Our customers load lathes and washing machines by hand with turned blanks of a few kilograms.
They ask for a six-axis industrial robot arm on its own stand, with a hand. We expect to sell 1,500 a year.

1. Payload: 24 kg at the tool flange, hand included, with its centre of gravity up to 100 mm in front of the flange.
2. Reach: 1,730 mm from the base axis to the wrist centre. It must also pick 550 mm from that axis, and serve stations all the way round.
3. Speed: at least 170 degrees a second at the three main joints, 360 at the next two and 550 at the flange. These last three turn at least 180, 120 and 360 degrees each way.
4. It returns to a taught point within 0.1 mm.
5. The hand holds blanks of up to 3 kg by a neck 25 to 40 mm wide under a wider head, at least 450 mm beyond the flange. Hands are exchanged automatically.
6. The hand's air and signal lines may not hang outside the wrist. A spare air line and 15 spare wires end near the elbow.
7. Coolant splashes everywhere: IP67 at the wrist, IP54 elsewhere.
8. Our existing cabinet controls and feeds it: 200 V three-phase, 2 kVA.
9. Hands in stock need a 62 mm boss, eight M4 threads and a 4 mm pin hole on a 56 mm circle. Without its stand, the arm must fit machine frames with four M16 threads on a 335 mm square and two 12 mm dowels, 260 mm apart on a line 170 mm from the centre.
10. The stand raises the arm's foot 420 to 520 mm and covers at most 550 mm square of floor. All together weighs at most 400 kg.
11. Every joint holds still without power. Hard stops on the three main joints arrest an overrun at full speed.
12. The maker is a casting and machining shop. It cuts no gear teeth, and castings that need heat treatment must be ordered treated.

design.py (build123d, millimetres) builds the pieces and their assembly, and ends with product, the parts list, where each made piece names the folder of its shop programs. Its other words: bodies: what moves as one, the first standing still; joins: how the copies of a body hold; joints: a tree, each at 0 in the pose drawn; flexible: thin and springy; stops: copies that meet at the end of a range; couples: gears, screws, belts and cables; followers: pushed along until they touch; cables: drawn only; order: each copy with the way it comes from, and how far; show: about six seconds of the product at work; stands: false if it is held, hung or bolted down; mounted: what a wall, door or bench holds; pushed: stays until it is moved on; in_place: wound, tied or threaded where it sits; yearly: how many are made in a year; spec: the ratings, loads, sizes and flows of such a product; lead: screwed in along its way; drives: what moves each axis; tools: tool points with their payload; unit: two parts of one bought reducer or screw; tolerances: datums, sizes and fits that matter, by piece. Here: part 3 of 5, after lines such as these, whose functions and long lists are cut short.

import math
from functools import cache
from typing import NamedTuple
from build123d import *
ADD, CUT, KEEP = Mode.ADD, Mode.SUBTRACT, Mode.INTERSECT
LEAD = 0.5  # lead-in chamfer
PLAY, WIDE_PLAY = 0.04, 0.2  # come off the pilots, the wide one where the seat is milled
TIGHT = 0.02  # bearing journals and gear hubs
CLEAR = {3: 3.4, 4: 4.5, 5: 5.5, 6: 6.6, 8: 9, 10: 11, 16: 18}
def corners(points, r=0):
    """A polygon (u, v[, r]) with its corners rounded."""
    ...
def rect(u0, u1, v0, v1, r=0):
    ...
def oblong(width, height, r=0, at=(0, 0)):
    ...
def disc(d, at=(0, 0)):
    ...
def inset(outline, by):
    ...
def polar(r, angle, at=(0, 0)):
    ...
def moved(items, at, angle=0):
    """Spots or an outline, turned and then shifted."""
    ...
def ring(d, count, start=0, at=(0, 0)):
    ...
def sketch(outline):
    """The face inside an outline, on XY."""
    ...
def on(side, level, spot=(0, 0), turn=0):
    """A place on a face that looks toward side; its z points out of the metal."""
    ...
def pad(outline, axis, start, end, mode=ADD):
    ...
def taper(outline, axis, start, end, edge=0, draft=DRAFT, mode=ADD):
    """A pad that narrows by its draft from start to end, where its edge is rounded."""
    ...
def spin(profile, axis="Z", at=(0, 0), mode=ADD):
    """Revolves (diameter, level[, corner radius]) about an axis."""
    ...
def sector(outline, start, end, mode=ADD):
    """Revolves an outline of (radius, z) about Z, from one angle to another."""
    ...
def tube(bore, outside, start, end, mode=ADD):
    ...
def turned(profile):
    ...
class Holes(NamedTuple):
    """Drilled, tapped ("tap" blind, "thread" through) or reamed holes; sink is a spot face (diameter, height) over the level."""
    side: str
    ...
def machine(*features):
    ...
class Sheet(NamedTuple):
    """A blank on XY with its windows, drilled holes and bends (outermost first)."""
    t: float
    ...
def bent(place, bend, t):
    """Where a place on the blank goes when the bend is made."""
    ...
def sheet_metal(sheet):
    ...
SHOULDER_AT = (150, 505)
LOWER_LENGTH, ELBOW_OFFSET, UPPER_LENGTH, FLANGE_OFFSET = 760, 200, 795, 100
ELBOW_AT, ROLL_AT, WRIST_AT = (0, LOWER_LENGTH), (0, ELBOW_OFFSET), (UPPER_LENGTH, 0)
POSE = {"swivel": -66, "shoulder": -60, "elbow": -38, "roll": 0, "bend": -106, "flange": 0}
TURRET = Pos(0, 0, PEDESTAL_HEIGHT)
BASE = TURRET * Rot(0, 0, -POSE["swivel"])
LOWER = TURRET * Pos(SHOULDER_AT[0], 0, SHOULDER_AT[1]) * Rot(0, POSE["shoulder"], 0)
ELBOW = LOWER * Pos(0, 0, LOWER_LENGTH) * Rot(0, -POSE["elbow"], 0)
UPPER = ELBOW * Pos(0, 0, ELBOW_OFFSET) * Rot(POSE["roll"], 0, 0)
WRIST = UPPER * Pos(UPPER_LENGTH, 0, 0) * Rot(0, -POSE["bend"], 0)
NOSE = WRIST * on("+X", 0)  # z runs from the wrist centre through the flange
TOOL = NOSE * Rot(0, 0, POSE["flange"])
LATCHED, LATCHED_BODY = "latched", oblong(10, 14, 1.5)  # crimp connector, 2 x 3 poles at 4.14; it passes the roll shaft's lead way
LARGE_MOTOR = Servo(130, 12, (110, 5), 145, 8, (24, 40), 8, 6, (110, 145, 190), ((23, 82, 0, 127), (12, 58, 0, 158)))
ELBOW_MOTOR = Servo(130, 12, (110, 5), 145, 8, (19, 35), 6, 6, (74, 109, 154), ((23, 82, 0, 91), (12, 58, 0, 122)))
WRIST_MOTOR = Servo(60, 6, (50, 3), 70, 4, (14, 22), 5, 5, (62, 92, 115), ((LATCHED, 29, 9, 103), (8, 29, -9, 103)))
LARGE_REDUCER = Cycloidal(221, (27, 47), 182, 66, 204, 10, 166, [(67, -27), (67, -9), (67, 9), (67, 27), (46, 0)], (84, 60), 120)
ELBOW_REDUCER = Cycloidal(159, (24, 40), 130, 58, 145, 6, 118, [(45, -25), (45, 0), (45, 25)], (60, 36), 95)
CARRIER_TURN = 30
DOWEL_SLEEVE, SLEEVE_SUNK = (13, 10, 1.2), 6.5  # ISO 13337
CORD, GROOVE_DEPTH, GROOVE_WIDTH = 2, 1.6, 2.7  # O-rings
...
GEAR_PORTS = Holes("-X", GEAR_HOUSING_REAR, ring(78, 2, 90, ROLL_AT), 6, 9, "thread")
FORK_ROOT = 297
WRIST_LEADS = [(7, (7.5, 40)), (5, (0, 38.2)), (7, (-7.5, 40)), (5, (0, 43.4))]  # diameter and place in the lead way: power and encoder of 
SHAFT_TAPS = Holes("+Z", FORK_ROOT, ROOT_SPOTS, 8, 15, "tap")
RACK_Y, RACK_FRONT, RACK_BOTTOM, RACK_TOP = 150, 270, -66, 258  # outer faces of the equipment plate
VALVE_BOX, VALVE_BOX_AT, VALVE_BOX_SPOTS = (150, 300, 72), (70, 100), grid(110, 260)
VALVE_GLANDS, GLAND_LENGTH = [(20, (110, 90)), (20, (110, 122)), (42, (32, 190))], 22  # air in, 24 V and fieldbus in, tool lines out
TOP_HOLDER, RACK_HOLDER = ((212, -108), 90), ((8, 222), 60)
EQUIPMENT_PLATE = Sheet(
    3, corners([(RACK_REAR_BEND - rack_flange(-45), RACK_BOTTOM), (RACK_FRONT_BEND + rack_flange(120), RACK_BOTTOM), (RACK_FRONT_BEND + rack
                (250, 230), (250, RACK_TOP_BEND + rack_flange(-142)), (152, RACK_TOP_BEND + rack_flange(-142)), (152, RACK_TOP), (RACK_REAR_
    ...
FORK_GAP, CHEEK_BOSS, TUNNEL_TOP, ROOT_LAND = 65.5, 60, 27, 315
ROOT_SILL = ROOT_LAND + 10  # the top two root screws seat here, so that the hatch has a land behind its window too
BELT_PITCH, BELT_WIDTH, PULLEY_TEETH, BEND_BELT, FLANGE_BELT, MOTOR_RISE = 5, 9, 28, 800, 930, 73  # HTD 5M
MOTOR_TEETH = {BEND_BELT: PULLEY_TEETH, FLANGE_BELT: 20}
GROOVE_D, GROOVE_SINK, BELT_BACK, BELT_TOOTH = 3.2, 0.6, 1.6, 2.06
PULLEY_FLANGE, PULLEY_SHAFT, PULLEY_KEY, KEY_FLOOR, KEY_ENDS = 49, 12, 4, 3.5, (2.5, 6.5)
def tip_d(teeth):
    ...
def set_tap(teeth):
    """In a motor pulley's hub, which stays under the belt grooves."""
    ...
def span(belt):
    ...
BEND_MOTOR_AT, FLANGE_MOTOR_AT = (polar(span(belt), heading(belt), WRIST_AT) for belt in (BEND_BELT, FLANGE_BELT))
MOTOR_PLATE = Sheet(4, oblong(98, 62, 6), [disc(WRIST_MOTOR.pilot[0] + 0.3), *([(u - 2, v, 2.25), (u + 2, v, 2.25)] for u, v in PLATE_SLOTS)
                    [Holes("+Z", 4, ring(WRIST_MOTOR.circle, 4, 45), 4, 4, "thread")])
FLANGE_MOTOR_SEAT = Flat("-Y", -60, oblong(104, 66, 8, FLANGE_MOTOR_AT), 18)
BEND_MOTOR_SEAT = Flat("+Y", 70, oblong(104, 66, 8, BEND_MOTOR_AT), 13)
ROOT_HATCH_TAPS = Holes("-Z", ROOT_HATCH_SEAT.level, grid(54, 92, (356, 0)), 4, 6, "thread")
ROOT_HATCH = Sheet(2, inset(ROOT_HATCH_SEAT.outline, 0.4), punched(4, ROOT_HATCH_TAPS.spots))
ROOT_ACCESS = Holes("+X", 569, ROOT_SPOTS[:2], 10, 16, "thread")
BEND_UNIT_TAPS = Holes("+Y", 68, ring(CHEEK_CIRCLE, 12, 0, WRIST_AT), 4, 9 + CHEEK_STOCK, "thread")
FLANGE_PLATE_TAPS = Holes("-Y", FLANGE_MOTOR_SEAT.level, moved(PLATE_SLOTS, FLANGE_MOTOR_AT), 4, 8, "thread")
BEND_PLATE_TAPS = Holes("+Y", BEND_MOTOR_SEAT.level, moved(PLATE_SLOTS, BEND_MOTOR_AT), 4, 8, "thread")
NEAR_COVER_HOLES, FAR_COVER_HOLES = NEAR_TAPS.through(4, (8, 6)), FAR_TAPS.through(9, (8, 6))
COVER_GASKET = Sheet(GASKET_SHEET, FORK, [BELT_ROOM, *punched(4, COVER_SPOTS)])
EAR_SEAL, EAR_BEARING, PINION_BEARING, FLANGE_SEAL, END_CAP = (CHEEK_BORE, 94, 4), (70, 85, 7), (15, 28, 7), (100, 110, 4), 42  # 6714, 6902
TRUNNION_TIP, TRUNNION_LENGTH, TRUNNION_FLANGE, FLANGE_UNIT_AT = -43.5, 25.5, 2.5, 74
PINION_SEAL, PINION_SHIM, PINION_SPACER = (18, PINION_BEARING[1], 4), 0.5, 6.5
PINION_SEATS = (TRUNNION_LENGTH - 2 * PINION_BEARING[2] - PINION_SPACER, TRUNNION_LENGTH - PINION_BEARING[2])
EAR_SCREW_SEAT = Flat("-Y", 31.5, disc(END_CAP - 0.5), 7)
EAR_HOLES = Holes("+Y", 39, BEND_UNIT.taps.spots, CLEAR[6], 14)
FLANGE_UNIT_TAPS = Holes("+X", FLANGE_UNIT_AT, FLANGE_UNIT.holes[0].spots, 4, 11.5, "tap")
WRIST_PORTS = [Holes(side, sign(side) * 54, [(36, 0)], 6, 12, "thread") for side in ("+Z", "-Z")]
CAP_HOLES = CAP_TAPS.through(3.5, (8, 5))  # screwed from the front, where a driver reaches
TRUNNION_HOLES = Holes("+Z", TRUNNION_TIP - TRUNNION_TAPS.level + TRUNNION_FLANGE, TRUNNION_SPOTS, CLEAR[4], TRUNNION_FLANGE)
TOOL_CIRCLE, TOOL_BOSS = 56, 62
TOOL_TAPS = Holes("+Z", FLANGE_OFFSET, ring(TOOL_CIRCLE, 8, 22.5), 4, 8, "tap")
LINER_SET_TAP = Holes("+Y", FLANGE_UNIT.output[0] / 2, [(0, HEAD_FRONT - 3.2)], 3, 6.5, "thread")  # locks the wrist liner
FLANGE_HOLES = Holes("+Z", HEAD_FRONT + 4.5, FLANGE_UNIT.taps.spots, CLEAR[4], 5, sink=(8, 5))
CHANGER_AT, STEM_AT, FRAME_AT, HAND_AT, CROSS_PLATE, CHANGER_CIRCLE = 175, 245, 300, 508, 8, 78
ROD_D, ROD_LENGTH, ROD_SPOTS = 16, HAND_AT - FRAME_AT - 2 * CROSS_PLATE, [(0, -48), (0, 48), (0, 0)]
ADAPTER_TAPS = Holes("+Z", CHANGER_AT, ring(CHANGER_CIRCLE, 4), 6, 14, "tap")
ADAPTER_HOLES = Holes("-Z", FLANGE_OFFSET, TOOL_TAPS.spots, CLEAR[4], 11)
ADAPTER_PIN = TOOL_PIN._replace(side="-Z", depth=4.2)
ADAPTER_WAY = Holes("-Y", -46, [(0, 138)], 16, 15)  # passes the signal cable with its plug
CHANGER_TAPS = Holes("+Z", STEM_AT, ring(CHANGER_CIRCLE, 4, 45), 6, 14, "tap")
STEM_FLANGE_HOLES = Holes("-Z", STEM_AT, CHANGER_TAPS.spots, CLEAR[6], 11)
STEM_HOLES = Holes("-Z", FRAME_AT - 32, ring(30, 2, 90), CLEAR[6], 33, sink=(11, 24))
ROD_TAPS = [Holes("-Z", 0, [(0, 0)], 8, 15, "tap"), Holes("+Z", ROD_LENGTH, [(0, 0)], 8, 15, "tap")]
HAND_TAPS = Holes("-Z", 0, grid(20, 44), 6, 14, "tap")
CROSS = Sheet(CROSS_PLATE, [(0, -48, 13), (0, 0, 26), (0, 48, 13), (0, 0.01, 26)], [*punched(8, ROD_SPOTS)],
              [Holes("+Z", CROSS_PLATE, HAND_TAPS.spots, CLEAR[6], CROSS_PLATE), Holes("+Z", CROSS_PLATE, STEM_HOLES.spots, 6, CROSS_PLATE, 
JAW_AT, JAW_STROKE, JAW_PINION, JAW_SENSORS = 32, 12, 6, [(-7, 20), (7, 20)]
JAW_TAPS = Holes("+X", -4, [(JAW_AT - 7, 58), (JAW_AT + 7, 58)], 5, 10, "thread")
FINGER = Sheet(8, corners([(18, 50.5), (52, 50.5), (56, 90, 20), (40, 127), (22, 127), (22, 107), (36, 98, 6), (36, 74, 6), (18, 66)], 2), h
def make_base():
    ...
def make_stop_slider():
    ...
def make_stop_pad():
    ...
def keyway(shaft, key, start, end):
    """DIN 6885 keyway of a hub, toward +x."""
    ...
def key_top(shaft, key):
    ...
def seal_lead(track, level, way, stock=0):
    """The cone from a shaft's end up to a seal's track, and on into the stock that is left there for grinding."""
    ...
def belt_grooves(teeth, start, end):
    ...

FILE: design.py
def motor_pulley(teeth):
    """Its flange guides the belt's outer edge, the wrist pulley's the inner one."""
    bore, hub, tips = WRIST_MOTOR.shaft[0], 2 * set_tap(teeth).level, tip_d(teeth)
    flange = round(tips + PULLEY_FLANGE - tip_d(PULLEY_TEETH))
    with BuildPart() as pulley:
        spin([(bore + 1, 0), (hub, 0), (hub, 6), (tips, 6), (tips, 15.5), (flange, 15.5), (flange, 17), (bore, 17), (bore, LEAD)])
        belt_grooves(teeth, 6, 15.5)
        keyway(bore, WRIST_MOTOR.key, 0, 17)
        machine(set_tap(teeth))
    return pulley.part


def make_motor_pulley():
    return motor_pulley(MOTOR_TEETH[BEND_BELT])


def make_small_pulley():
    return motor_pulley(MOTOR_TEETH[FLANGE_BELT])


def make_wrist_pulley():
    tips = tip_d(PULLEY_TEETH)
    with BuildPart() as pulley:
        spin([(PULLEY_SHAFT + 1, 0), (19, 0), (19, 1), (PULLEY_FLANGE, 1), (PULLEY_FLANGE, 2), (tips, 2), (tips, 12.5), (18, 12.5), (18, 9),
              (PULLEY_SHAFT, 9), (PULLEY_SHAFT, LEAD)])
        belt_grooves(PULLEY_TEETH, 2, 12.5)
        keyway(PULLEY_SHAFT, PULLEY_KEY, 0, 9)
    return pulley.part


def make_tool_adapter():
    with BuildPart() as adapter:
        spin([(TOOL_BOSS + 1, FLANGE_OFFSET - 4), (76, FLANGE_OFFSET - 4), (76, 112), (92, 128), (92, CHANGER_AT), (67, CHANGER_AT), (66, CHANGER_AT - LEAD),
              (66, FLANGE_OFFSET + 10), (48, FLANGE_OFFSET + 10), (48, FLANGE_OFFSET), (TOOL_BOSS, FLANGE_OFFSET), (TOOL_BOSS, FLANGE_OFFSET - 4 + LEAD)])
        machine(ADAPTER_TAPS, ADAPTER_HOLES, ADAPTER_PIN, ADAPTER_WAY)
    return adapter.part


def make_gripper_stem():
    with BuildPart() as stem:
        spin([(0, STEM_AT), (94, STEM_AT), (94, STEM_AT + 10), (64, STEM_AT + 10), (46, FRAME_AT - 18), (46, FRAME_AT), (0, FRAME_AT)])
        pad(disc(16), "Z", STEM_AT, FRAME_AT, CUT)
        machine(STEM_FLANGE_HOLES, STEM_HOLES)
    return stem.part


def make_gripper_rod():
    with BuildPart() as rod:
        pad(disc(ROD_D), "Z", 0, ROD_LENGTH)
        machine(*ROD_TAPS)
    return rod.part


# ================================================================ sheet pieces

def make_pedestal_foot():
    return sheet_metal(PEDESTAL_FOOT)


def make_pedestal_shell():
    return sheet_metal(PEDESTAL_SHELL)


def make_pedestal_back():
    return sheet_metal(PEDESTAL_BACK)


def make_pedestal_top():
    with BuildPart() as top:
        add(sheet_metal(PEDESTAL_TOP))
        machine(*PEDESTAL_LANDS, PEDESTAL_TAPS, PEDESTAL_DOWELS)
    return top.part


def make_stop_guide():
    return sheet_metal(STOP_GUIDE)


def make_root_hatch():
    return sheet_metal(ROOT_HATCH)


def make_connector_panel():
    return sheet_metal(PANEL)


def make_panel_gasket():
    return sheet_metal(PANEL_GASKET)


def make_fieldbus_cover():
    return sheet_metal(BUS_COVER)


def make_battery_hatch():
    return sheet_metal(BATTERY_HATCH)


def make_base_lid():
    return sheet_metal(BASE_LID)


def make_duct_top_cover():
    return sheet_metal(DUCT_COVER)


def make_duct_side_cover():
    return sheet_metal(DUCT_DOOR_COVER)


def make_bracket_spacer():
    return sheet_metal(BRACKET_SPACER)


def make_hose_bracket():
    return sheet_metal(HOSE_BRACKET)


def make_harness_cover():
    return sheet_metal(HARNESS_COVER)


def make_user_plate():
    return sheet_metal(USER_PLATE)


def make_equipment_plate():
    return sheet_metal(EQUIPMENT_PLATE)


def make_motor_plate():
    return sheet_metal(MOTOR_PLATE)


def make_cover_gasket():
    return sheet_metal(COVER_GASKET)


def make_cross_plate():
    return sheet_metal(CROSS)


def make_finger():
    return sheet_metal(FINGER)


def make_battery_board():
    return sheet_metal(Sheet(BOARD_SIZE[2], oblong(*BOARD_SIZE[:2]), [disc(3.2, spot) for spot in BOARD_SPOTS]))


# ================================================================ bought units

def motor_outline(m):
    """A square with its corners scooped for the flange screws."""
    half, land = m.square / 2, m.circle / 2 / math.sqrt(2) - m.screw - 1
    return corners([p for turn in (0, 90, 180, 270) for p in moved([(half, land, 1), (land, land, m.screw + 1), (land, half, 1)], (0, 0), turn)])


def socket_body(kind, length):
    """Its face is on z = 0."""
    with BuildPart() as body:
        if kind == LATCHED:
            pad(LATCHED_BODY, "Z", -length, 0)
            pad(inset(LATCHED_BODY, 0.9), "Z", -7, 0, CUT)
            pad(corners([(4.5, -4), (5.7, -4), (5.7, -3.4), (4.5, -1)]), "Y", -2, 2)  # catch
        else:
            pad(disc(kind), "Z", -length, 0)
    return body.part


def socket(kind, x, y, z):
    add(on("+X", x, (y, z)) * socket_body(kind, 20))


def make_stator(m):
    end, journal = m.lengths[0], m.shaft[0] + 1
    with BuildPart() as stator:
        pad(oblong(m.square, m.square, 0.19 * m.square), "Z", 0, m.flange)
        pad(motor_outline(m), "Z", m.flange, end)
        pad(disc(m.pilot[0] - PLAY), "Z", -m.pilot[1], 0)
        spin([(0, -10), (journal, -10), (journal, m.flange), (m.square / 2 + 1, m.flange), (m.square / 2 + 1, end - 8), (journal, end - 8), (journal, end), (0, end)], mode=CUT)
        machine(Holes("+Z", m.flange, ring(m.circle, 4, 45), CLEAR[m.screw], m.flange))
    return stator.part


def make_rotor(m):
    (d, length), end = m.shaft, m.lengths[0]
    journal = d + 1 - PLAY
    with BuildPart() as rotor:
        spin([(0, -length), (d - 1, -length), (d - TIGHT, LEAD - length), (d - TIGHT, -m.pilot[1]), (journal, -m.pilot[1]), (journal, m.flange + 0.1),
              (m.square / 2, m.flange + 0.1), (m.square / 2, end - 8.1), (journal, end - 8.1), (journal, m.lengths[1] + 5), (0, m.lengths[1] + 5)])
        pad(rect(0, key_top(d, m.key), TIGHT - m.key / 2, m.key / 2 - TIGHT), "Z", 1 - length, -m.pilot[1] - 4)
        machine(shaft_tap(m))
    return rotor.part


def shaft_tap(m):
    return Holes("-Z", -m.shaft[1], [(0, 0)], m.end_tap, m.shaft[1] / 2 + 2, "tap")


def make_brake(m):
    start, end = m.lengths[:2]
    with BuildPart() as brake:
        pad(motor_outline(m), "Z", start, end)
        if m.sockets[0][3] < end:
            socket(*m.sockets[0])
        spin([(0, start), (m.square * 0.6, start), (m.square * 0.6, start + 6), (m.shaft[0] + 1.1, start + 6), (m.shaft[0] + 1.1, end), (0, end)], mode=CUT)
    return brake.part


def make_encoder(m):
    start, end = m.lengths[1:]
    d = round(0.7 * m.square)
    with BuildPart() as encoder:
        spin([(0, start + 6), (m.shaft[0] + 1.1, start + 6), (m.shaft[0] + 1.1, start), (d, start), (d, start + 21, 1), (d - 8, start + 21), (d - 8, end, 1), (0, end)])
        for outlet in m.sockets:
            if outlet[3] > start:
                socket(*outlet)
    return encoder.part


def make_cycloidal_case(r, holes):
    """Pin ring and outer races of the main bearings."""
    (low, high), pilot, groove = r.flange, r.pilot - PLAY, r.flange[1] + 8
    with BuildPart() as case:
        spin([(r.carrier, 6), (pilot, 6), (pilot, low), (r.outside - WIDE_PLAY, low), (r.outside - WIDE_PLAY, high), (pilot, high), (pilot, r.length - 1), (pilot - 2, r.length),
              (r.carrier, r.length), (r.carrier, high + 4), (r.carrier - 10, high + 4), (r.carrier - 10, low), (r.carrier, low)])
        tube(r.pilot - 2 * GROOVE_DEPTH, r.outside, groove - GROOVE_WIDTH / 2, groove + GROOVE_WIDTH / 2, CUT)
        machine(Holes("-Z", low, r.case_spots(), CLEAR[r.screw], high - low), *holes)
    return case.part


def make_cycloidal_carrier(r):
    """Carrier with its three planets, cranks and lobed discs."""
    d, (low, high), (circle, planet) = r.carrier - PLAY, r.flange, r.planets
    with BuildPart() as carrier:
        spin([(25, 0), (d - 1, 0), (d, LEAD), (d, low - 0.05), (d - 10, low - 0.05), (d - 10, high + 4.05), (d, high + 4.05), (d, r.length),
              (40, r.length), (40, 48), (25, 48)])
        for spot in ring(circle, 3, 60):
            pad(disc(planet + 3, spot), "Z", 0, 17, CUT)
        for spot in ring(circle, 3, 60):
            spin([(0, 5), (14, 5), (14, INPUT_END), (planet, INPUT_END), (planet, 17), (0, 17)], at=spot)
        tube(r.carrier - 4 - 2 * GROOVE_WIDTH, r.carrier - 4, 0, GROOVE_DEPTH, CUT)
        machine(r.taps())
        pad(disc(DOWEL_SLEEVE[0], r.carrier_spots()[1]), "Z", 0, DOWEL_SLEEVE[1] - SLEEVE_SUNK + 0.5, CUT)
    return carrier.part


def make_input_gear(r, m):
    d, end = m.shaft[0], r.motor - m.shaft[1]
    with BuildPart() as gear:
        spin([(6.6, INPUT_END), (23.8, INPUT_END), (23.8, 20), (20, 20), (20, end - 14), (36, end - 6), (36, r.motor - 7), (d + 1, r.motor - 7), (d, r.motor - 8), (d, end), (6.6, end)])
        keyway(d, m.key, end, r.motor)
    return gear.part


def make_wave_case(u, track=False):
    """Housing with the crossed roller bearing's outer ring and the input bearing."""
    (body, start, end), (_, output, race, _) = u.body, u.output
    with BuildPart() as case:
        tube(u.shaft[1] + PLAY + TIGHT, u.flange[0] - PLAY, *u.flange[1:])
        tube(u.shaft[1] + PLAY + TIGHT, body - PLAY, start, end)
        if track:
            spin([*seal_lead(body, end, -1), (body, end)], mode=CUT)
        else:
            chamfer(case.faces().sort_by(Axis.Z)[-1 if end else 0].outer_wire().edges(), 1)
        spin([(0, u.cup[1]), (u.cup[0] + 0.4, u.cup[1]), (u.cup[0] + 0.4, race - 0.05), (output + 4, race - 0.05), (output + 4, race + 6.05),
              (output, race + 6.05), (output, 50), (0, 50)], mode=CUT)
        machine(*u.holes)
    return case.part


def make_wave_output(u, *holes):
    """Flexspline on the inner ring of the crossed roller bearing."""
    (bore, d, race, face), (cup, teeth) = u.output, u.cup
    with BuildPart() as output:
        spin([(cup - 2, teeth + 1), (cup, teeth + 1), (cup, race), (d + 4 - PLAY, race), (d + 4 - PLAY, race + 6), (d - PLAY, race + 6), (d - PLAY, face - LEAD),
              (d - 1, face), (bore, face), (bore, race), (cup - 2, race)] if cup < d else
             [(cup - 2, teeth + 1), (cup, teeth + 1), (cup, race - 0.5), (d + 4 - PLAY, race - 0.5), (d + 4 - PLAY, race + 6), (d - PLAY, race + 6),
              (d - PLAY, face - LEAD), (d - 1, face), (0, face), (0, race - 2), (cup - 2, race - 2)])
        machine(u.taps, *holes)
    return output.part


def pulley_end(start, way):
    """A tapped shaft end for a wrist pulley, with a DIN 6885 keyseat."""
    pad(disc(PULLEY_SHAFT - TIGHT), "Z", start, start + 8.5 * way)
    pad([(0, start + z * way, (PULLEY_KEY - TIGHT) / 2) for z in (KEY_ENDS[0], 10)], "X", KEY_FLOOR, PULLEY_SHAFT / 2, CUT)
    machine(end_tap(start, way))


def make_pulley_key():
    with BuildPart() as key:
        pad([(0, z, PULLEY_KEY / 2) for z in KEY_ENDS], "X", KEY_FLOOR, KEY_FLOOR + PULLEY_KEY)
    return key.part


def end_tap(start, way):
    return Holes("+Z" if way > 0 else "-Z", start + 8.5 * way, [(0, 0)], 4, 12, "tap")


def make_wave_generator(u):
    (bore, d, start, end), (cup, teeth) = u.shaft, u.cup
    with BuildPart() as generator:
        tube(bore, d + TIGHT, start, end)
        tube(bore, cup - 2.2, teeth + 0.1, teeth + 10)
        if not bore:
            pulley_end(start, -1)
    return generator.part


def bevel_teeth(g):
    """A spiral bevel gear's rim: the blank, less one gap for each tooth."""
    cone, radius, pressure = math.atan2(g.teeth, g.mate), MODULE * g.teeth / 2, math.radians(20)
    heel, virtual = Vector(radius, 0, radius / math.tan(cone)), radius / math.cos(cone)
    up, toe = Vector(math.cos(cone), 0, -math.sin(cone)), 1 - FACE_WIDTH / heel.length

    def flank(height, side):
        r = virtual + height
        roll = math.acos(min(virtual * math.cos(pressure) / r, 1))
        half = (math.pi * MODULE / 4 + BACKLASH / 2) / virtual + math.tan(roll) - roll - math.tan(pressure) + pressure
        return heel + up * (r * math.cos(half) - virtual) + Vector(0, side * r * math.sin(half), 0)

    def gap(size):
        twist = g.hand * math.degrees(math.tan(math.radians(SPIRAL)) * math.log(2 * size / (1 + toe)) / math.sin(cone))
        left, right = ([flank(h * MODULE, side).rotate(Axis.Z, twist) * size for h in (-1.25, 0, 1.2)] for side in (1, -1))
        return Wire([Edge.make_three_point_arc(*left), Edge.make_line(left[2], right[2]), Edge.make_three_point_arc(*right[::-1]), Edge.make_line(right[0], left[0])])

    tip, root = heel + up * MODULE, heel - up * 1.5 * MODULE
    cutter = Solid.make_loft([gap(1.02), gap((1 + toe) / 2), gap(toe - 0.02)])
    spin([(0, root.Z * toe), *((2 * p.X, p.Z) for p in (root * toe, tip * toe, tip, root)), (2 * root.X, g.back), (0, g.back)])
    add([Rot(0, 0, 360 * (k + g.phase) / g.teeth) * cutter for k in range(g.teeth)], mode=CUT)


def make_bevel_wheel(g, unit, seat):
    """Shrunk on the hollow wave generator, whose end stops at seat."""
    bore, d = unit.shaft[0], unit.shaft[1] - TIGHT
    with BuildPart() as wheel:
        bevel_teeth(g)
        pad(disc(d + 12), "Z", g.back, seat + 10)
        spin([(0, 0), (bore, 0), (bore, seat), (d, seat), (d, seat + 9), (d + 1, seat + 10), (0, seat + 10)], mode=CUT)
    return wheel.part


ROLL_PINION_FACE, ROLL_PINION_FLOOR = 40.5, -ROLL_MOTOR_FACE - WRIST_MOTOR.shaft[1] - ROLL_SHIM


def make_roll_pinion():
    d = WRIST_MOTOR.shaft[0]
    with BuildPart() as pinion:
        bevel_teeth(ROLL_PINION)
        pad(disc(28), "Z", ROLL_PINION.back, -ROLL_MOTOR_FACE - 4)
        spin([(0, 30), (12, 30), (12, ROLL_PINION_FACE), (5.5, ROLL_PINION_FACE), (5.5, ROLL_PINION_FLOOR), (d, ROLL_PINION_FLOOR), (d, 70), (0, 70)], mode=CUT)
        keyway(d, WRIST_MOTOR.key, ROLL_PINION_FLOOR, 70)
    return pinion.part


PINION_END = TRUNNION_LENGTH - TRUNNION_TIP


def make_mitre_pinion():
    with BuildPart() as pinion:
        bevel_teeth(MITRE_PINION)
        pad(disc(PINION_SEAL[0]), "Z", MITRE_PINION.back, PINION_SEATS[0] - PINION_SHIM - TRUNNION_TIP)
        pad(disc(PINION_BEARING[0]), "Z", -TRUNNION_TIP, PINION_END - 1)  # ends inside the bearing, so that the pulley clamps the stack
        pad(disc(PULLEY_SHAFT - TIGHT), "Z", -TRUNNION_TIP, PINION_END)
        pulley_end(PINION_END, 1)
    return pinion.part


def make_belt(length):
    # The backing lies on the pulleys' tips; between them the teeth are drawn as one band
    inside = [(0, 0, tip_d(PULLEY_TEETH) / 2), (span(length), 0, tip_d(MOTOR_TEETH[length]) / 2)]
    with BuildPart() as belt:
        pad(inset(inside, -BELT_BACK), "Z", 0, BELT_WIDTH)
        pad(inset(inside, BELT_TOOTH), "Z", 0, BELT_WIDTH, CUT)
        with BuildPart(mode=CUT):
            pad(inside, "Z", 0, BELT_WIDTH)
            pad(rect(3 * BELT_PITCH, span(length) - 3 * BELT_PITCH, -PULLEY_FLANGE, PULLEY_FLANGE), "Z", 0, BELT_WIDTH, CUT)
    return belt.part


def make_ring(bore, outside, width):
    with BuildPart() as hoop:
        tube(bore, outside, 0, width)
    return hoop.part


def make_bearing(bore, outside, width):
    race = bore + 0.32 * (outside - bore)
    return make_ring(bore, race, width), make_ring(race + 0.1, outside, width)


def make_lip_seal(bore, outside, width):
    wall = (outside - bore) / 3
    with BuildPart() as seal:
        tube(bore, outside + TIGHT, 0, width)
        tube(bore + wall, outside - wall, 0, 0.6 * width, CUT)
    return seal.part


def make_well_seal():
    """Its lip leans outward and runs on the turret's underside."""
    bore, outside, depth = WELL_SEAL
    top = depth + SEAL_TRACK - DRUM_TOP
    return turned([(bore, 0), (outside + TIGHT, 0), (outside + TIGHT, depth), (bore + 4, depth), (outside + 8, top), (outside + 5, top), (bore, depth)])


def make_o_ring(bore):
    with BuildPart() as o_ring:
        Torus((bore + CORD) / 2, CORD / 2)
    return o_ring.part


SEALED_SCREW, WASHER_SCREW, PULLEY_SCREW = "cap screw with captive bonded washer", "cap screw with captive hard washer", "button screw with captive wide washer"
CAPTIVE = {SEALED_SCREW: ("ISO4762", 16.5, 1.5), WASHER_SCREW: ("ISO4762", 16, 1.6), PULLEY_SCREW: ("ISO7380", 17, 1.5)}  # screw, washer's diameter and thickness


def make_captive_screw(kind, size):
    plain, washer, thickness = CAPTIVE[kind]
    with BuildPart() as screw:
        add(Pos(0, 0, thickness) * make_screw(f"{plain} {size}"))
        pad(disc(washer), "Z", 0, thickness)
    return screw.part


@cache
def make_screw(name):
    kind, size = name.rsplit(" ", 1)
    if kind in CAPTIVE:
        return make_captive_screw(kind, size)
    d, length = (float(n) for n in size[1:].split("x"))
    key = {3: 2.5, 4: 3, 5: 4, 6: 5, 8: 6, 10: 8, 16: 14, 20: 17}[d]
    tip = [(d, min(0.12 * d, 0.6) - length), (d - min(0.24 * d, 1.2), -length), (0, -length)]
    with BuildPart() as screw:
        if kind == "ISO4762":
            head, top = {3: 5.5, 4: 7, 5: 8.5, 6: 10, 8: 13, 10: 16, 16: 24, 20: 30}[d], d
            spin([(0, top), (0.9 * head, top), (head, 0.9 * top), (head, 0), (d, 0), *tip])
        elif kind == "ISO4026":
            top, key = 0, d / 2
            spin([(0, 0), (d, 0), *tip])
        else:
            head, top, key = 1.9 * d, 0.55 * d, 0.6 * d
            spin([(0, top), (0.8 * d, top), (0.9 * head, 0.4 * top), (head, 0.15 * top), (head, 0), (d, 0), *tip])
        pad(hexagon(key), "Z", top - (top or d) / 2, top, CUT)
    return screw.part


def hexagon(flats):
    return corners(ring(flats / math.cos(math.radians(30)), 6))


def make_dowel(d, length):
    return turned([(0, 0), (d - 1, 0), (d, 0.5), (d, length - 0.5), (d - 1, length), (0, length)])


def make_spring_pin(d, length, wall, slot=0):
    """As it sits in its hole; the turns of a coiled pin are drawn as one wall"""
    bore, cone = d - 2 * wall, d / 6
    with BuildPart() as pin:
        spin([(bore, 0), (d - 0.5, 0), (d + TIGHT, cone), (d + TIGHT, length - cone), (d - 0.5, length), (bore, length)])
        if slot:
            pad(rect(0, d, -slot / 2, slot / 2), "Z", 0, length, CUT)
    return pin.part


def make_diamond_pin(d, length):
    """A round shank, and a head that is relieved to two lands on the y axis."""
    head = d - PLAY
    land = math.sqrt(head ** 2 - PIN_LAND ** 2) / 2
    waist = PIN_LAND / 2 + land * math.tan(math.radians(30))
    with BuildPart() as pin:
        spin([(0, 0), (d - 1, 0), (d, LEAD), (d, FOOT_PIN_SUNK), (head, FOOT_PIN_SUNK), (head, length - 2), (head - 1, length), (0, length)])
        for turn in (0, 180):
            pad(moved(corners([(waist, 0), polar(d * 2 / 3, 120, (waist, 0)), (d, d), (d, -d), polar(d * 2 / 3, -120, (waist, 0))]), (0, 0), turn), "Z", FOOT_PIN_SUNK, length, CUT)
    return pin.part


def make_standoff():
    with BuildPart() as standoff:
        spin([(3, 0), (4.2, 0), (4.2, STANDOFF), (3, STANDOFF)])
    return standoff.part


def make_inlet(length):
    """Bulkhead housing of a rectangular connector, with its insert."""
    with BuildPart() as inlet:
        pad([(0, -length / 2 - 7, 9), (12, -length / 2, 7), (12, length / 2, 7), (0, length / 2 + 7, 9), (-12, length / 2, 7), (-12, -length / 2, 7)], "Z", 0, 4)
        pad(oblong(32, length + 6, 4), "Z", 4, 20)
        pad(oblong(23, length - 3, 3), "Z", -18, 0)
        machine(Holes("+Z", 4, [(0, s * (length / 2 + 9)) for s in (1, -1)], CLEAR[4], 4))
    return inlet.part


HOOD_GLAND, AIR_STAND = 50, 34  # the battery hatch comes out behind the air coupling


def make_hood(length):
    with BuildPart() as hood:
        taper(oblong(36, length + 8, 8), "Z", 20, 72, 5, 2)
        pad(moved(hexagon(28), (0, HOOD_GLAND)), "Y", -length / 2 - 20, -length / 2)
        for x in (-18, 18):
            pad(oblong(4, 26, 1, (x, 0)), "Z", 8, 40)  # locking levers
    return hood.part


def make_user_socket():
    with BuildPart() as outlet:
        pad(oblong(33, 33, 3), "Z", 0, 3)
        spin([(0, -14), (23, -14), (23, 3), (30, 3), (30, 26, 3), (0, 26)])
        machine(Holes("+Z", 3, USER_EARS, CLEAR[3], 3))
    return outlet.part


def make_bulkhead(style=""):
    """Bulkhead fitting: a plugged 3/8 air port or an air elbow with its coupling (M16 x 1.5), or a conduit elbow (M25 x 1.5)."""
    with BuildPart() as fitting:
        d = CONDUIT_THREAD if style == "conduit" else 16
        pad(disc(d), "Z", -14, 0)
        pad(hexagon(30 if style == "conduit" else 22), "Z", 0, 12)
        if style == "air":
            pad(disc(18), "Z", 12, AIR_STAND + 10)
            spin([(0, 8), (14, 8), (14, -34), (22, -34), (22, -66), (16, -70), (0, -70)], "Y", (0, AIR_STAND))
        elif style == "conduit":
            spin([(0, 6), (36, 6), (44, 14), (44, 50, 16), (0, 50)])
            pad(disc(40, (0, 27)), "X", 0, 42)
        else:
            pad(hexagon(12), "Z", 12, 18)
    return fitting.part


def make_nut(d, flats, height):
    with BuildPart() as nut:
        pad(hexagon(flats), "Z", 0, height)
        pad(disc(d), "Z", 0, height, CUT)
    return nut.part


def make_screw_plug():
    with BuildPart() as plug:
        spin([(0, -14), (10, -14), (10, 0), (18, 0), (18, 2), (0, 2)])
        pad(hexagon(15), "Z", 2, 8)
    return plug.part


def make_grease_union():
    with BuildPart() as union:
        pad(disc(10), "Z", -10, 0)
        pad(hexagon(13), "Z", 0, 7)
        pad(disc(12), "Z", 7, 16)
        pad(disc(6), "Z", -10, 16, CUT)
    return union.part


def make_grease_outlet():
    with BuildPart() as outlet:
        add(make_grease_union())
        taper(disc(13), "Z", 10, 19, 2)  # cap
    return outlet.part


def make_grommet(hole, sheet, ways):
    """Split, and squeezed by its hole onto the leads."""
    with BuildPart() as grommet:
        spin([(0, -2), (hole + 3, -2), (hole + 3, 0), (hole + 0.4, 0), (hole + 0.4, sheet), (hole + 3, sheet), (hole + 3, sheet + 2), (0, sheet + 2)])
        for d, spot in ways:
            pad(disc(d, spot), "Z", -2, sheet + 2, CUT)
    return grommet.part


def make_battery():
    with BuildPart() as pack:
        pad(oblong(76, 14, 4), "Z", 0, 3)
        taper(oblong(56, 32, 6), "Z", 0, 17, 4)
        machine(Holes("+Z", 3, BATTERY_EARS, CLEAR[3], 3))
    return pack.part


PLUG_LENGTH, PLUG_NUT = {23: 34, 17: 28, 12: 18, 8: 18, LATCHED: 18}, {23: 27, 17: 21, 12: 16, 8: 10}


def make_plug(thread):
    """Keyed round plug with its coupling nut; the socket's face is on z = 0."""
    end, nut = PLUG_LENGTH[thread], PLUG_NUT[thread]
    return turned([(0, 0), (thread, 0), (thread, -6), (nut, -6), (nut, 6), (thread + 1, 7), (thread + 1, end - 6), (max(0.65 * thread, 7), end), (0, end)])


def make_latched_plug():
    """Crimp housing with its latch and the boot for a 7 mm lead."""
    with BuildPart() as plug:
        pad(LATCHED_BODY, "Z", 0, 14)
        pad(inset(LATCHED_BODY, 0.95), "Z", -6.5, 0)
        pad(disc(9), "Z", 14, PLUG_LENGTH[LATCHED])
        pad(corners([(4.5, 10), (4.5, 7), (5.8, 7), (5.8, -4.05), (5.1, -4.05), (5.1, -4.6), (5.8, -6), (6.8, -6), (6.8, 10)]), "Y", -2, 2)
    return plug.part


def make_junction_block():
    with BuildPart() as block:
        pad(oblong(*JUNCTION_SIZE, 4), "Z", 4, JUNCTION_HEIGHT)
        pad([(*spot, 5.5) for spot in JUNCTION_FEET], "Z", 4, 8)
        for spot in JUNCTION_FEET:
            pad(disc(10, spot), "Z", 0, 4)
        for kind, spot in JUNCTION_SOCKETS:
            add(Pos(*spot, JUNCTION_HEIGHT + 8) * socket_body(kind, 8))
        machine(Holes("+Z", 8, JUNCTION_FEET, CLEAR[4], 8), BAND_CLAMP_TAPS)
    return block.part


def make_band_clamp():
    """Its hinged bar latches over the band."""
    length, width, height = BAND_CLAMP
    with BuildPart() as clamp:
        pad(oblong(length, width, 3), "Z", 0, 3)
        pad(oblong(BAND[0] + 5, width), "Z", 3, height)
        pad(oblong(*BAND, 1, (0, height / 2)), "Y", -width, width, CUT)
        machine(Holes("+Z", 3, BAND_CLAMP_SPOTS, CLEAR[3], 3))
    return clamp.part


def make_coil_tie():
    """Draws the hub's halves onto the shaft, and the leads onto the hub."""
    inside = [(0, 0, COIL_HUB / 2), *((*spot, d / 2) for d, spot in (WRIST_LEADS[k] for k in (0, 3, 2)))]
    with BuildPart() as tie:
        pad(inset(inside, -1.2), "Z", -2.4, 2.4)
        pad(inside, "Z", -2.4, 2.4, CUT)
    return tie.part


def chain_stations(run, level, rise):
    """Sections of half the chain, from its bracket along its run to the middle of the bend; x points outward and z along it."""
    count = round(run / 10)
    flat = [(run * k / count, 0) for k in range(count + 1)]
    bend = [(run + math.degrees(polar(CHAIN_BEND, pitch)[1] / LOOP_RADIUS), pitch) for pitch in (18, 36, 54, 72, 89.5)]
    return [Plane((*polar(LOOP_RADIUS, CHAIN_START - turn), level + rise * (CHAIN_BEND - polar(CHAIN_BEND, pitch)[0])), (*polar(1, CHAIN_START - turn), 0),
                  (*polar(polar(1, pitch)[0], CHAIN_START - turn - 90), rise * polar(1, pitch)[1])) for turn, pitch in flat + bend]


def make_chain(run, level, rise):
    """Half the chain with its end bracket, to whose comb the lines are tied."""
    back = level - rise * CHAIN[1] / 2
    face = level - rise * CHAIN_INSIDE[1] / 2
    with BuildPart() as chain:
        loft([station * sketch(oblong(*CHAIN)) for station in chain_stations(run, level, rise)], ruled=True)
        loft([station * sketch(oblong(*CHAIN_INSIDE)) for station in chain_stations(run, level, rise)], ruled=True, mode=CUT)
        sector(rect(LOOP_RADIUS - 21, LOOP_RADIUS + 21, back, face), CHAIN_START, CHAIN_START + 16)
        for out in range(-18, 19, 9):
            sector(rect(LOOP_RADIUS + out - 2.5, LOOP_RADIUS + out + 2.5, back, face), CHAIN_START + 16, CHAIN_START + 20)
        if rise > 0:
            for spot in CHAIN_SPOTS:
                pad(disc(10, spot), "Z", face, back + CHAIN_NUTS.depth)
        machine(CHAIN_NUTS if rise > 0 else ROOF_TAPS.through(CHAIN_GRIP))
    return chain.part


def make_chain_trough():
    width, height, t = TROUGH
    with BuildPart() as trough:
        sector(oblong(width, 2 * height, 2 * t, (LOOP_RADIUS, height)), -TROUGH_ARC / 2, TROUGH_ARC / 2)
        spin([(2 * LOOP_RADIUS + s * (width - 2 * t), z, t) for s, z in ((-1, t), (1, t), (1, 2 * height), (-1, 2 * height))], mode=CUT)
        pad(disc(4 * LOOP_RADIUS), "Z", height, 3 * height, CUT)
        spots = moved(CHAIN_SPOTS + TROUGH_SPOTS[:1], (0, 0), -TROUGH_TURN)
        machine(Holes("+Z", t, [(u, s * v) for u, v in spots for s in (1, -1)], CLEAR[5], t))
    return trough.part


def make_buffer():
    """Bonded to a stop screw's head."""
    return turned([(30.1, 0), (BUFFER_D, 0), (BUFFER_D, BUFFER_LENGTH, 1), (30.1, BUFFER_LENGTH)])


def make_clinch_nut():
    return turned([(5, -0.9), (CLINCH_HOLE, -0.9), (CLINCH_HOLE, 0), (8.7, 0), (8.7, 2), (5, 2)])


def make_tie():
    """Round the harness and through two holes in the channel's floor."""
    loop = [(0, 0, 26), (-18.6, -25.5, -3), (-13.6, -36.4, 2), (13.6, -36.4, 2), (18.6, -25.5, -3)]
    with BuildPart() as tie:
        pad(loop, "Z", -2.4, 2.4)
        pad(inset(loop, 1.2), "Z", -2.4, 2.4, CUT)
    return tie.part


def make_holder():
    """Conduit holder; the hose runs along x."""
    with BuildPart() as holder:
        pad(oblong(60, 26, 5), "Z", 0, 5)
        pad([(0, HOLDER_RISE, 24), (-10, 4, 3), (10, 4, 3)], "X", -15, 15)
        pad(disc(HOSE_D + 3, (0, HOLDER_RISE)), "X", -15, 15, CUT)
        machine(Holes("+Z", 5, HOLDER_SPOTS, CLEAR[5], 5))
    return holder.part

VALVE_BOX_TAPS = Holes("-Z", 0, VALVE_BOX_SPOTS, 5, 10, "tap")


def make_valve_box():
    width, height, depth = VALVE_BOX
    with BuildPart() as box:
        pad(oblong(width, height, 8), "Z", 0, depth - 22)
        pad(oblong(width - 6, height - 6, 5), "Z", 3, depth, CUT)
        for spot in VALVE_BOX_SPOTS:
            pad(disc(14, spot), "Z", 3, 18)
        for k in range(6):
            pad(oblong(84, 18, 2, (0, 22 * k - 55)), "Z", 3, 46)
        for d, (y, z) in VALVE_GLANDS:
            taper(disc(d, (y - VALVE_BOX_AT[0], VALVE_BOX_AT[1] - z)), "Z", 0, -GLAND_LENGTH, 3)
        machine(VALVE_BOX_TAPS)
    return box.part


def make_valve_box_lid():
    width, height, depth = VALVE_BOX
    with BuildPart() as lid:
        taper(oblong(width, height, 8), "Z", depth - 22, depth, 4)
        pad(oblong(width - 7, height - 7, 5), "Z", depth - 22, depth - 3, CUT)
    return lid.part


CHANGER_HOLES = ADAPTER_TAPS.through(15, (11, 60))


def make_tool_changer():
    middle = (CHANGER_AT + STEM_AT) / 2
    with BuildPart() as changer:
        spin([(0, CHANGER_AT - 4), (66 - PLAY, CHANGER_AT - 4), (66 - PLAY, CHANGER_AT), (124, CHANGER_AT, 3), (124, middle - 3), (112, middle - 3), (112, middle + 3),
              (124, middle + 3), (124, STEM_AT, 3), (0, STEM_AT)])
        machine(CHANGER_HOLES, CHANGER_TAPS)
    return changer.part


def make_changer_module():
    with BuildPart() as module:
        pad(rect(-16, 16, -90, -62), "Z", CHANGER_AT + 5, CHANGER_AT + 28)
        pad(rect(-24, 24, -104, -78, 4), "Z", 135, 335)
        pad(rect(-24, 24, -150, -100, 4), "Z", 108, 152)
    return module.part


def make_gripper_body():
    with BuildPart() as body:
        pad(oblong(36, 76, 5), "Z", 0, 30)
        pad(oblong(36, 124, 4), "Z", 30, 50)
        for spot in JAW_SENSORS:
            pad(oblong(7, 12, 2, spot), "Y", -44, -38)
        for s in (1, -1):
            ends = sorted((s * (JAW_AT - 13 - JAW_STROKE), s * (JAW_AT + 13)))
            pad(rect(-11, 11, *ends), "Z", 36, 44, CUT)
            pad(rect(-7, 7, *ends), "Z", 44, 50, CUT)
        pad(oblong(15, 40), "Z", 36, 44, CUT)
        pad(disc(4 + PLAY), "Z", 31, 48, CUT)
        pad(disc(16), "Z", 0, 10, CUT)
        machine(HAND_TAPS)
    return body.part


def make_gripper_pinion():
    return turned([(0, 31.1), (4, 31.1), (4, 36.1), (JAW_PINION, 36.1), (JAW_PINION, 43.9), (4, 43.9), (4, 47.9), (0, 47.9)])


def make_gripper_jaw():
    with BuildPart() as jaw:
        pad(oblong(21.9, 26, 0, (0, JAW_AT)), "Z", 36.05, 43.95)
        pad(rect(JAW_PINION / 2 + 0.05, 7, -4, JAW_AT), "Z", 37, 43)  # rack
        pad(rect(-7.3, 0.3 - JAW_PINION / 2, 0, JAW_AT), "Z", 36, 43.3, CUT)  # room for the other jaw's rack
        pad(oblong(13.9, 26, 0, (0, JAW_AT)), "Z", 43.95, 50.5)
        pad(oblong(10, 26, 0, (-9, JAW_AT)), "Z", 50.2, 65)
        machine(JAW_TAPS)
    return jaw.part


# ================================================================ places

SWIVEL_OUT = BASE * on("+Z", SWIVEL_FACE)
SWIVEL_IN = TURRET * on("+Z", SWIVEL_FACE, turn=SWIVEL_DRIVE_TURN)
SHOULDER_OUT = LOWER * on("+Y", SHOULDER_FACE, turn=-CARRIER_TURN)
SHOULDER_IN = TURRET * on("+Y", SHOULDER_FACE, SHOULDER_AT, SHOULDER_DRIVE_TURN)
ELBOW_OUT = LOWER * on("+Y", ELBOW_FACE, ELBOW_AT, -CARRIER_TURN)
ELBOW_IN = ELBOW * on("+Y", ELBOW_FACE)
ROLL_IN, ROLL_LINE = ELBOW * on("+X", BARREL_REAR, ROLL_AT), UPPER * on("+X", 0)
BEND_IN, BEND_OUT = UPPER * on("-Y", BEND_UNIT_TAPS.level, WRIST_AT), WRIST * on("-Y", BEND_UNIT_TAPS.level)
FLANGE_IN = NOSE * Pos(0, 0, FLANGE_UNIT_AT)
TRUNNION, PINION = UPPER * on("-Y", TRUNNION_TIP, WRIST_AT), WRIST * on("-Y", 0)
MOTOR_1, MOTOR_2 = (frame * Pos(0, 0, LARGE_REDUCER.motor) for frame in (SWIVEL_IN, SHOULDER_IN))
MOTOR_3 = ELBOW_IN * Pos(0, 0, ELBOW_REDUCER.motor)
MOTOR_4 = ELBOW * on("-Y", ROLL_MOTOR_FACE, ROLL_MOTOR_AT, -90)
MOTOR_5 = UPPER * on("-Y", BEND_MOTOR_SEAT.level, BEND_MOTOR_AT)
MOTOR_6 = UPPER * on("+Y", FLANGE_MOTOR_SEAT.level, FLANGE_MOTOR_AT, 180)
MOTORS = [(MOTOR_1, LARGE_MOTOR), (MOTOR_2, LARGE_MOTOR), (MOTOR_3, ELBOW_MOTOR), (MOTOR_4, WRIST_MOTOR), (MOTOR_5, WRIST_MOTOR), (MOTOR_6, WRIST_MOTOR)]
SOCKETS = [(thread, frame * on("+X", x, (y, z))) for frame, m in MOTORS for thread, x, y, z in m.sockets]
MOTOR_PULLEYS = [motor * on("-Z", -5) for motor in (MOTOR_5, MOTOR_6)]
JUNCTION = ELBOW * on("-Y", JUNCTION_TAPS.level, JUNCTION_AT)
BAND_END = JUNCTION * on("+Y", BAND_CLAMP_TAPS.level, BAND_CLAMP_AT)
SOCKETS += [(thread, JUNCTION * Pos(*spot, JUNCTION_HEIGHT + 8)) for thread, spot in JUNCTION_SOCKETS]
SNOUT_Y = SIDE_BOX_FACE - SNOUT_HEIGHT / 2
SNOUT = ELBOW * on("-Y", SNOUT_Y, SNOUT_AT, SNOUT_TURN) * on("+X", -SNOUT_GLAND_LENGTH - 1)
SLIDER = BASE * Pos(SLIDER_X, 0, BASE_STOP_SLOT.level)
BONDS = [frame * tap.places()[0] for frame, tap in ((BASE, BASE_EARTH), (TURRET, TURRET_EARTH), (LOWER, ARM_EARTH))]
WRIST_PULLEYS = [BEND_IN * on("-Z", BEND_UNIT.shaft[2]), PINION * Pos(0, 0, PINION_END)]
PANEL_AT = BASE * on("+X", PANEL_FACE)
BOARD = BASE * on("-Z", TOWER_TOP + BASE_LID.t - STANDOFF, BOARD_AT, 90)
RACK = ELBOW * on("-Y", RACK_Y)
VALVES = ELBOW * on("-X", SEAT_REAR - EQUIPMENT_PLATE.t, VALVE_BOX_AT)
HAND = TOOL * Pos(0, 0, HAND_AT)
JAWS = [HAND, HAND * Rot(0, 0, 180)]
USER_FACE = ELBOW_PLATE_SEAT.level + USER_PLATE.t
DOOR = TURRET * on("-Y", DUCT_SIDE - DUCT_DOOR_COVER.t)
HOLDERS = [DOOR * on("+Z", BRACKET_SPACER.t + HOSE_BRACKET.t, *BRACKET_HOLDER), DOOR * on("+Z", 0, *DOOR_HOLDER),
           *(LOWER * on("-Y", RIB_TOP - 3, *holder) for holder in ARM_HOLDERS), ELBOW * on("+Z", PAD_TOP + 3, *TOP_HOLDER), RACK * on("+Z", 3, *RACK_HOLDER),
           TURRET * on("+Z", DUCT_FLOOR, *DUCT_HOLDER)]
TROUGHS = [BASE * on("+Z", WELL_FLOOR, turn=TROUGH_TURN), TURRET * on("-Z", WELL_ROOF, turn=-TROUGH_TURN)]


def over(frame, holes, lift=0):
    return [frame * place for place in holes.places(lift)]


def on_panel(lift, *patterns):
    return [BASE * on("-X", PANEL_FACE - lift, spot) for taps in patterns for spot in taps.spots]


def holder_screws(holders):
    return [holder * Pos(*spot, 5) for holder in holders for spot in HOLDER_SPOTS]


# Screws of the drives and stops are class 12.9; all go in with thread locker, plugs with thread sealant
SCREWS = {  # size, body, places
    "Foot bolt": ("ISO4762 M16x45", "base", over(BASE, FOOT_HOLES)),
    "Swivel carrier screw": (f"{SEALED_SCREW} M10x35", "base", over(BASE, BASE_CARRIER_HOLES)),
    "Panel screw": ("ISO4762 M5x16", "base", over(BASE, PANEL_TAPS, GASKET + PANEL_T)),
    "Inlet screw": ("ISO4762 M4x8", "base", on_panel(4, INLET_TAPS)),
    "Base socket screw": ("ISO4762 M3x6", "base", on_panel(3, USER_TAPS)),
    "Hatch screw": ("ISO7380 M4x8", "base", on_panel(3, HATCH_TAPS, BUS_TAPS)),
    "Blanking screw": ("ISO7380 M4x6", "base", on_panel(0, BUS_SIDE_TAPS)),
    "Earth screw": ("ISO4762 M5x6", "base", on_panel(1, EARTH_TAP)),
    "Battery screw": ("ISO4762 M3x6", "base", over(PANEL_AT, BATTERY_TAPS)),
    "Board screw": ("ISO4762 M3x6", "base", [BOARD * Pos(*spot, BOARD_SIZE[2]) for spot in BOARD_SPOTS]),
    "Floor trough screw": ("ISO7380 M5x10", "base", [BASE * Pos(*spot, WELL_FLOOR + TROUGH[2]) for spot in TROUGH_SPOTS]),
    "Floor chain screw": ("ISO4762 M5x25", "base", over(BASE, CHAIN_HOLES)),
    "Lid screw": ("ISO7380 M4x10", "base", over(BASE, LID_TAPS, 2)),
    "Drain plug": ("ISO4026 M8x8", "base", over(BASE, BASE_DRAINS)),
    "Guide screw": ("ISO4762 M8x20", "base", over(BASE, GUIDE_TAPS, STOP_GUIDE.t)),
    **{f"{name} earth screw": ("ISO4762 M5x8", body, [place * Pos(0, 0, 1)]) for name, body, place in zip(("Base", "Turret", "Arm"), ("base", "turret", "lower arm"), BONDS)},
    "Keeper screw": ("ISO4762 M6x30", "turret", over(SWIVEL_IN, LARGE_CASE_HOLES[0]) + over(SHOULDER_IN, LARGE_CASE_HOLES[0])),
    "Swivel case screw": ("ISO4762 M10x70", "turret", over(TURRET, SWIVEL_TAPS, CASING_SEAT - LARGE_REDUCER.flange[0])),
    "Shoulder case screw": ("ISO4762 M10x70", "turret", over(TURRET, SHOULDER_TAPS, CASING_SEAT - LARGE_REDUCER.flange[0])),
    "Large motor screw": ("ISO4762 M8x25", "turret", over(SWIVEL_IN, CASING_TAPS, 12) + over(SHOULDER_IN, CASING_TAPS, 12)),
    "Casing grease plug": ("ISO4026 M10x10", "turret", over(SWIVEL_IN, CASING_PORTS) + over(SHOULDER_IN, CASING_PORTS)),
    "Swivel gear screw": ("ISO4762 M6x90", "swivel rotor", [SWIVEL_IN * on("-Z", INPUT_END)]),
    "Shoulder gear screw": ("ISO4762 M6x90", "shoulder rotor", [SHOULDER_IN * on("-Z", INPUT_END)]),
    "Duct screw": ("ISO7380 M5x10", "turret", over(TURRET, DUCT_LID_TAPS, 2) + over(TURRET, DOOR_TAPS, 3)[:4]),
    "Bracket screw": ("ISO4762 M5x30", "turret", [DOOR * Pos(*spot, BRACKET_SPACER.t + HOSE_BRACKET.t) for spot in BRACKET_SPOTS]),
    "Bracket holder screw": ("ISO4762 M5x10", "turret", holder_screws(HOLDERS[:1])),
    "Turret holder screw": ("ISO4762 M5x16", "turret", holder_screws(HOLDERS[1:2])),
    "Duct holder screw": ("ISO4762 M5x12", "turret", holder_screws(HOLDERS[6:])),
    "Roof trough screw": ("ISO7380 M5x8", "turret", over(TURRET, ROOF_TROUGH_TAPS, TROUGH[2])),
    "Roof chain screw": ("ISO7380 M5x10", "turret", over(TURRET, ROOF_TAPS, CHAIN_GRIP)),
    "Shoulder stop screw": ("ISO4762 M20x25", "turret", over(TURRET, SHOULDER_STOP_TAPS)),
    "Dog screw": ("ISO4762 M10x25", "turret", over(TURRET, DOG_TAPS, DOG_DROP - DOG_HOLES.level)),
    "Shoulder carrier screw": (f"{SEALED_SCREW} M10x35", "lower arm", over(LOWER, ARM_SHOULDER_HOLES)),
    "Elbow carrier screw": (f"{SEALED_SCREW} M10x40", "lower arm", over(LOWER, ARM_ELBOW_HOLES)),
    "Arm grease plug": ("ISO4026 M10x10", "lower arm", over(LOWER, ARM_SHOULDER_PORT) + over(LOWER, ARM_ELBOW_PORT)),
    "Harness cover screw": ("ISO4762 M5x10", "lower arm", over(LOWER, ARM_COVER_TAPS, 3)),
    "Tab screw": ("ISO7380 M5x6", "lower arm", [LOWER * on("-Y", RIB_TOP) * bent(place, *HARNESS_COVER.bends, HARNESS_COVER.t) for place in TAB_TAPS.places()]),
    "Elbow stop screw": ("ISO4762 M20x25", "lower arm", over(LOWER, ELBOW_STOP_TAP)),
    "Arm holder screw": ("ISO4762 M5x10", "lower arm", holder_screws(HOLDERS[2:4])),
    "Elbow case screw": ("ISO4762 M6x30", "elbow", over(ELBOW, ELBOW_CASE_TAPS, 16)),
    "Elbow motor screw": ("ISO4762 M8x25", "elbow", over(ELBOW, ELBOW_MOTOR_TAPS, 12)),
    "Elbow gear screw": ("ISO4762 M6x65", "elbow rotor", [ELBOW_IN * on("-Z", INPUT_END)]),
    "Elbow grease plug": ("ISO4026 M10x10", "elbow", over(ELBOW, ELBOW_PORT)),
    "Roll case screw": ("ISO4762 M5x16", "elbow", over(ELBOW, ROLL_CASE_TAPS, 4)),
    "Gear housing screw": ("ISO4762 M5x30", "elbow", over(ELBOW, GEAR_HOUSING_HOLES)),
    "Roll grease plug": ("ISO4026 M6x6", "elbow", over(ELBOW, GEAR_PORTS)),
    "Roll motor screw": ("ISO4762 M4x16", "elbow", over(ELBOW, ROLL_MOTOR_TAPS, 6)),
    "Roll pinion screw": ("ISO4762 M5x12", "roll rotor", [ELBOW * on("+Y", -ROLL_PINION_FACE, ROLL_MOTOR_AT)]),
    "Elbow cover screw": ("ISO4762 M5x16", "elbow", over(ELBOW, DOME_HOLES)),
    "Junction screw": ("ISO4762 M4x16", "elbow", over(ELBOW, JUNCTION_TAPS, 8)),
    "Band clamp screw": ("ISO4762 M3x10", "elbow", over(JUNCTION, BAND_CLAMP_TAPS, 3)),
    "User plate screw": ("ISO4762 M4x10", "elbow", over(ELBOW, USER_PLATE_TAPS, 3)),
    "Elbow socket screw": ("ISO4762 M3x6", "elbow", [ELBOW * on("+Y", USER_FACE + 3, spot) for spot in USER_PLATE_SOCKET_TAPS.spots]),
    "Equipment screw": ("ISO4762 M6x12", "elbow", over(ELBOW, TOP_PAD_TAPS, 3) + over(ELBOW, REAR_SEAT_TAPS, 3)),
    "Valve box screw": ("ISO4762 M5x10", "elbow", over(VALVES, VALVE_BOX_TAPS, 3)),
    "Elbow holder screw": ("ISO4762 M5x10", "elbow", holder_screws(HOLDERS[4:6])),
    "Roll shaft screw": ("ISO4762 M5x20", "upper arm", over(ROLL_LINE * Pos(0, 0, BARREL_REAR), ROLL_UNIT.taps, 10)),
    "Root screw": (f"{WASHER_SCREW} M8x30", "upper arm", over(ROLL_LINE, SHAFT_TAPS, ROOT_LAND - FORK_ROOT)[2:]),
    "Top root screw": (f"{WASHER_SCREW} M8x40", "upper arm", over(ROLL_LINE, SHAFT_TAPS, ROOT_SILL - FORK_ROOT)[:2]),
    "Root hatch screw": ("ISO7380 M4x8", "upper arm", over(UPPER, ROOT_HATCH_TAPS, ROOT_HATCH.t)),
    "Access plug": ("ISO4026 M10x10", "upper arm", over(UPPER, ROOT_ACCESS)),
    "Bend case screw": ("ISO4762 M4x14", "upper arm", over(UPPER, BEND_UNIT_TAPS, 6)),
    "Trunnion screw": ("ISO4762 M4x10", "upper arm", over(TRUNNION, TRUNNION_HOLES)),
    "Wrist motor screw": ("ISO4762 M4x10", "upper arm", [p for motor in (MOTOR_5, MOTOR_6) for p in over(motor, MOTOR_PLATE.holes[0], 2)]),
    "Motor plate screw": ("ISO4762 M4x12", "upper arm", over(UPPER, BEND_PLATE_TAPS, 4) + over(UPPER, FLANGE_PLATE_TAPS, 4)),
    "Near cover screw": ("ISO4762 M4x10", "upper arm", over(UPPER, NEAR_COVER_HOLES)),
    "Far cover screw": ("ISO4762 M4x16", "upper arm", over(UPPER, FAR_COVER_HOLES)),
    "Bend set screw": ("ISO4026 M3x6", "bend rotor", over(MOTOR_PULLEYS[0], set_tap(MOTOR_TEETH[BEND_BELT]), -1)),
    "Flange set screw": ("ISO4026 M3x5", "flange rotor", over(MOTOR_PULLEYS[1], set_tap(MOTOR_TEETH[FLANGE_BELT]), -0.5)),
    "Bend pulley screw": (f"{PULLEY_SCREW} M4x12", "bend input", [WRIST_PULLEYS[0] * Pos(0, 0, 9)]),
    "Pinion pulley screw": (f"{PULLEY_SCREW} M4x12", "mitre pinion", [WRIST_PULLEYS[1] * Pos(0, 0, 9)]),
    "Ear screw": ("ISO4762 M6x16", "wrist", [WRIST * on("-Y", EAR_SCREW_SEAT.level, spot) for spot in EAR_HOLES.spots]),
    "Flange case screw": ("ISO4762 M4x16", "wrist", over(WRIST, FLANGE_UNIT_TAPS, 6)),
    "Cap screw": ("ISO4762 M4x12", "wrist", over(WRIST, CAP_HOLES)),
    "Wrist grease plug": ("ISO4026 M6x6", "wrist", [p for port in WRIST_PORTS for p in over(WRIST, port, -1)]),
    "Liner set screw": ("ISO4026 M3x5", "tool", over(TOOL, LINER_SET_TAP, -0.8)),
    "Flange screw": ("ISO4762 M4x12", "tool", over(TOOL, FLANGE_HOLES)),
    "Adapter screw": ("ISO4762 M4x16", "tool", over(TOOL, TOOL_TAPS, 10)),
    "Changer screw": ("ISO4762 M6x25", "tool", over(TOOL, CHANGER_HOLES)),
    "Stem flange screw": ("ISO4762 M6x20", "tool", over(TOOL, CHANGER_TAPS, 10)),
    "Stem screw": ("ISO4762 M6x40", "tool", over(TOOL, STEM_HOLES)),
    "Rod screw": ("ISO4762 M8x20", "tool", [TOOL * on(side, level, spot) for side, level in (("+Z", HAND_AT), ("-Z", FRAME_AT)) for spot in ROD_SPOTS]),
    "Gripper screw": ("ISO4762 M6x20", "tool", over(HAND, HAND_TAPS, CROSS_PLATE)),
    "Front finger screw": ("ISO4762 M5x16", "front jaw", over(JAWS[0], JAW_TAPS, 8)),
    "Rear finger screw": ("ISO4762 M5x16", "rear jaw", over(JAWS[1], JAW_TAPS, 8)),
}


def screws(name):
    size, _, places = SCREWS[name]
    return [place * make_screw(size) for place in places]


def at_each(places, piece):
    return [place * piece for place in places]


def case_ring_bore(r):
    return round(r.pilot - 2 * GROOVE_DEPTH)


def face_ring_bore(r):
    return r.carrier - 9


if __name__ == "__main__":
    large_in, large_out, wrist_motors = [SWIVEL_IN, SHOULDER_IN], [SWIVEL_OUT, SHOULDER_OUT], [MOTOR_4, MOTOR_5, MOTOR_6]
    roll_inner, roll_outer = make_bearing(*ROLL_BEARING)
    ear_inner, ear_outer = make_bearing(*EAR_BEARING)
    pinion_inner, pinion_outer = make_bearing(*PINION_BEARING)
    pinion_bearings = [TRUNNION * Pos(0, 0, z) for z in PINION_SEATS]
    shell = on("+X", -PEDESTAL_HALF, (0, FLOOR_PLATE + SHELL_HEIGHT / 2))
    face_ring, rod, duct_top = Pos(0, 0, GROOVE_DEPTH - CORD / 2), make_gripper_rod(), LID_LEVEL + DUCT_COVER.t
    squeezed, in_step = Pos(0, 0, (GASKET - GASKET_SHEET) / 2), Pos(0, 0, CORD / 2 - GROOVE_DEPTH)
    assembly = Compound(children=[
        Rot(0, 0, -POSE["swivel"]) * make_pedestal_foot(),  # Pedestal foot-1
        Rot(0, 0, -POSE["swivel"]) * shell * make_pedestal_shell(),  # Pedestal shell-1
        Rot(0, 0, 180 - POSE["swivel"]) * shell * make_pedestal_back(),  # Pedestal back-1
        BASE * Pos(0, 0, -TOP_PLATE) * make_pedestal_top(),  # Pedestal top-1
        BASE * Pos(*FOOT_DOWELS[0], -FOOT_PIN_SUNK) * make_dowel(*FOOT_PIN),  # Foot dowel-1
        BASE * Pos(*FOOT_DOWELS[1], -FOOT_PIN_SUNK) * make_diamond_pin(*FOOT_PIN),  # Diamond pin-1
        BASE * make_base(),  # Base-1
        BASE * Pos(0, 0, DRUM_TOP - WELL_SEAL[2]) * make_well_seal(),  # Well seal-1
        *at_each(TROUGHS, make_chain_trough()),  # Chain trough
        BASE * make_chain(*LOWER_RUN),  # Lower chain run-1
        TURRET * make_chain(*UPPER_RUN),  # Upper chain run-1
        SLIDER * make_stop_slider(),  # Stop slider-1
        *at_each([BASE * Pos(*spot, BASE_STOP_SLOT.level) for spot in STOP_PAD_SPOTS], make_stop_pad()),  # Stop pad
        BASE * Pos(0, 0, BASE_STOP_SEAT.level) * make_stop_guide(),  # Stop guide-1
        over(BASE, BASE_PORT)[0] * make_grease_union(),  # Grease union-1
        on_panel(0, GREASE_TAP)[0] * make_grease_outlet(),  # Grease outlet-1
        *at_each([over(link, seat, -SLEEVE_SUNK)[0] for link, seat in zip((BASE, LOWER, LOWER), (BASE_SLEEVE, *ARM_SLEEVES))], make_spring_pin(*DOWEL_SLEEVE, slot=1)),  # Carrier dowel

        BASE * on("+X", BOX_REAR - GASKET) * squeezed * make_panel_gasket(),  # Panel gasket-1
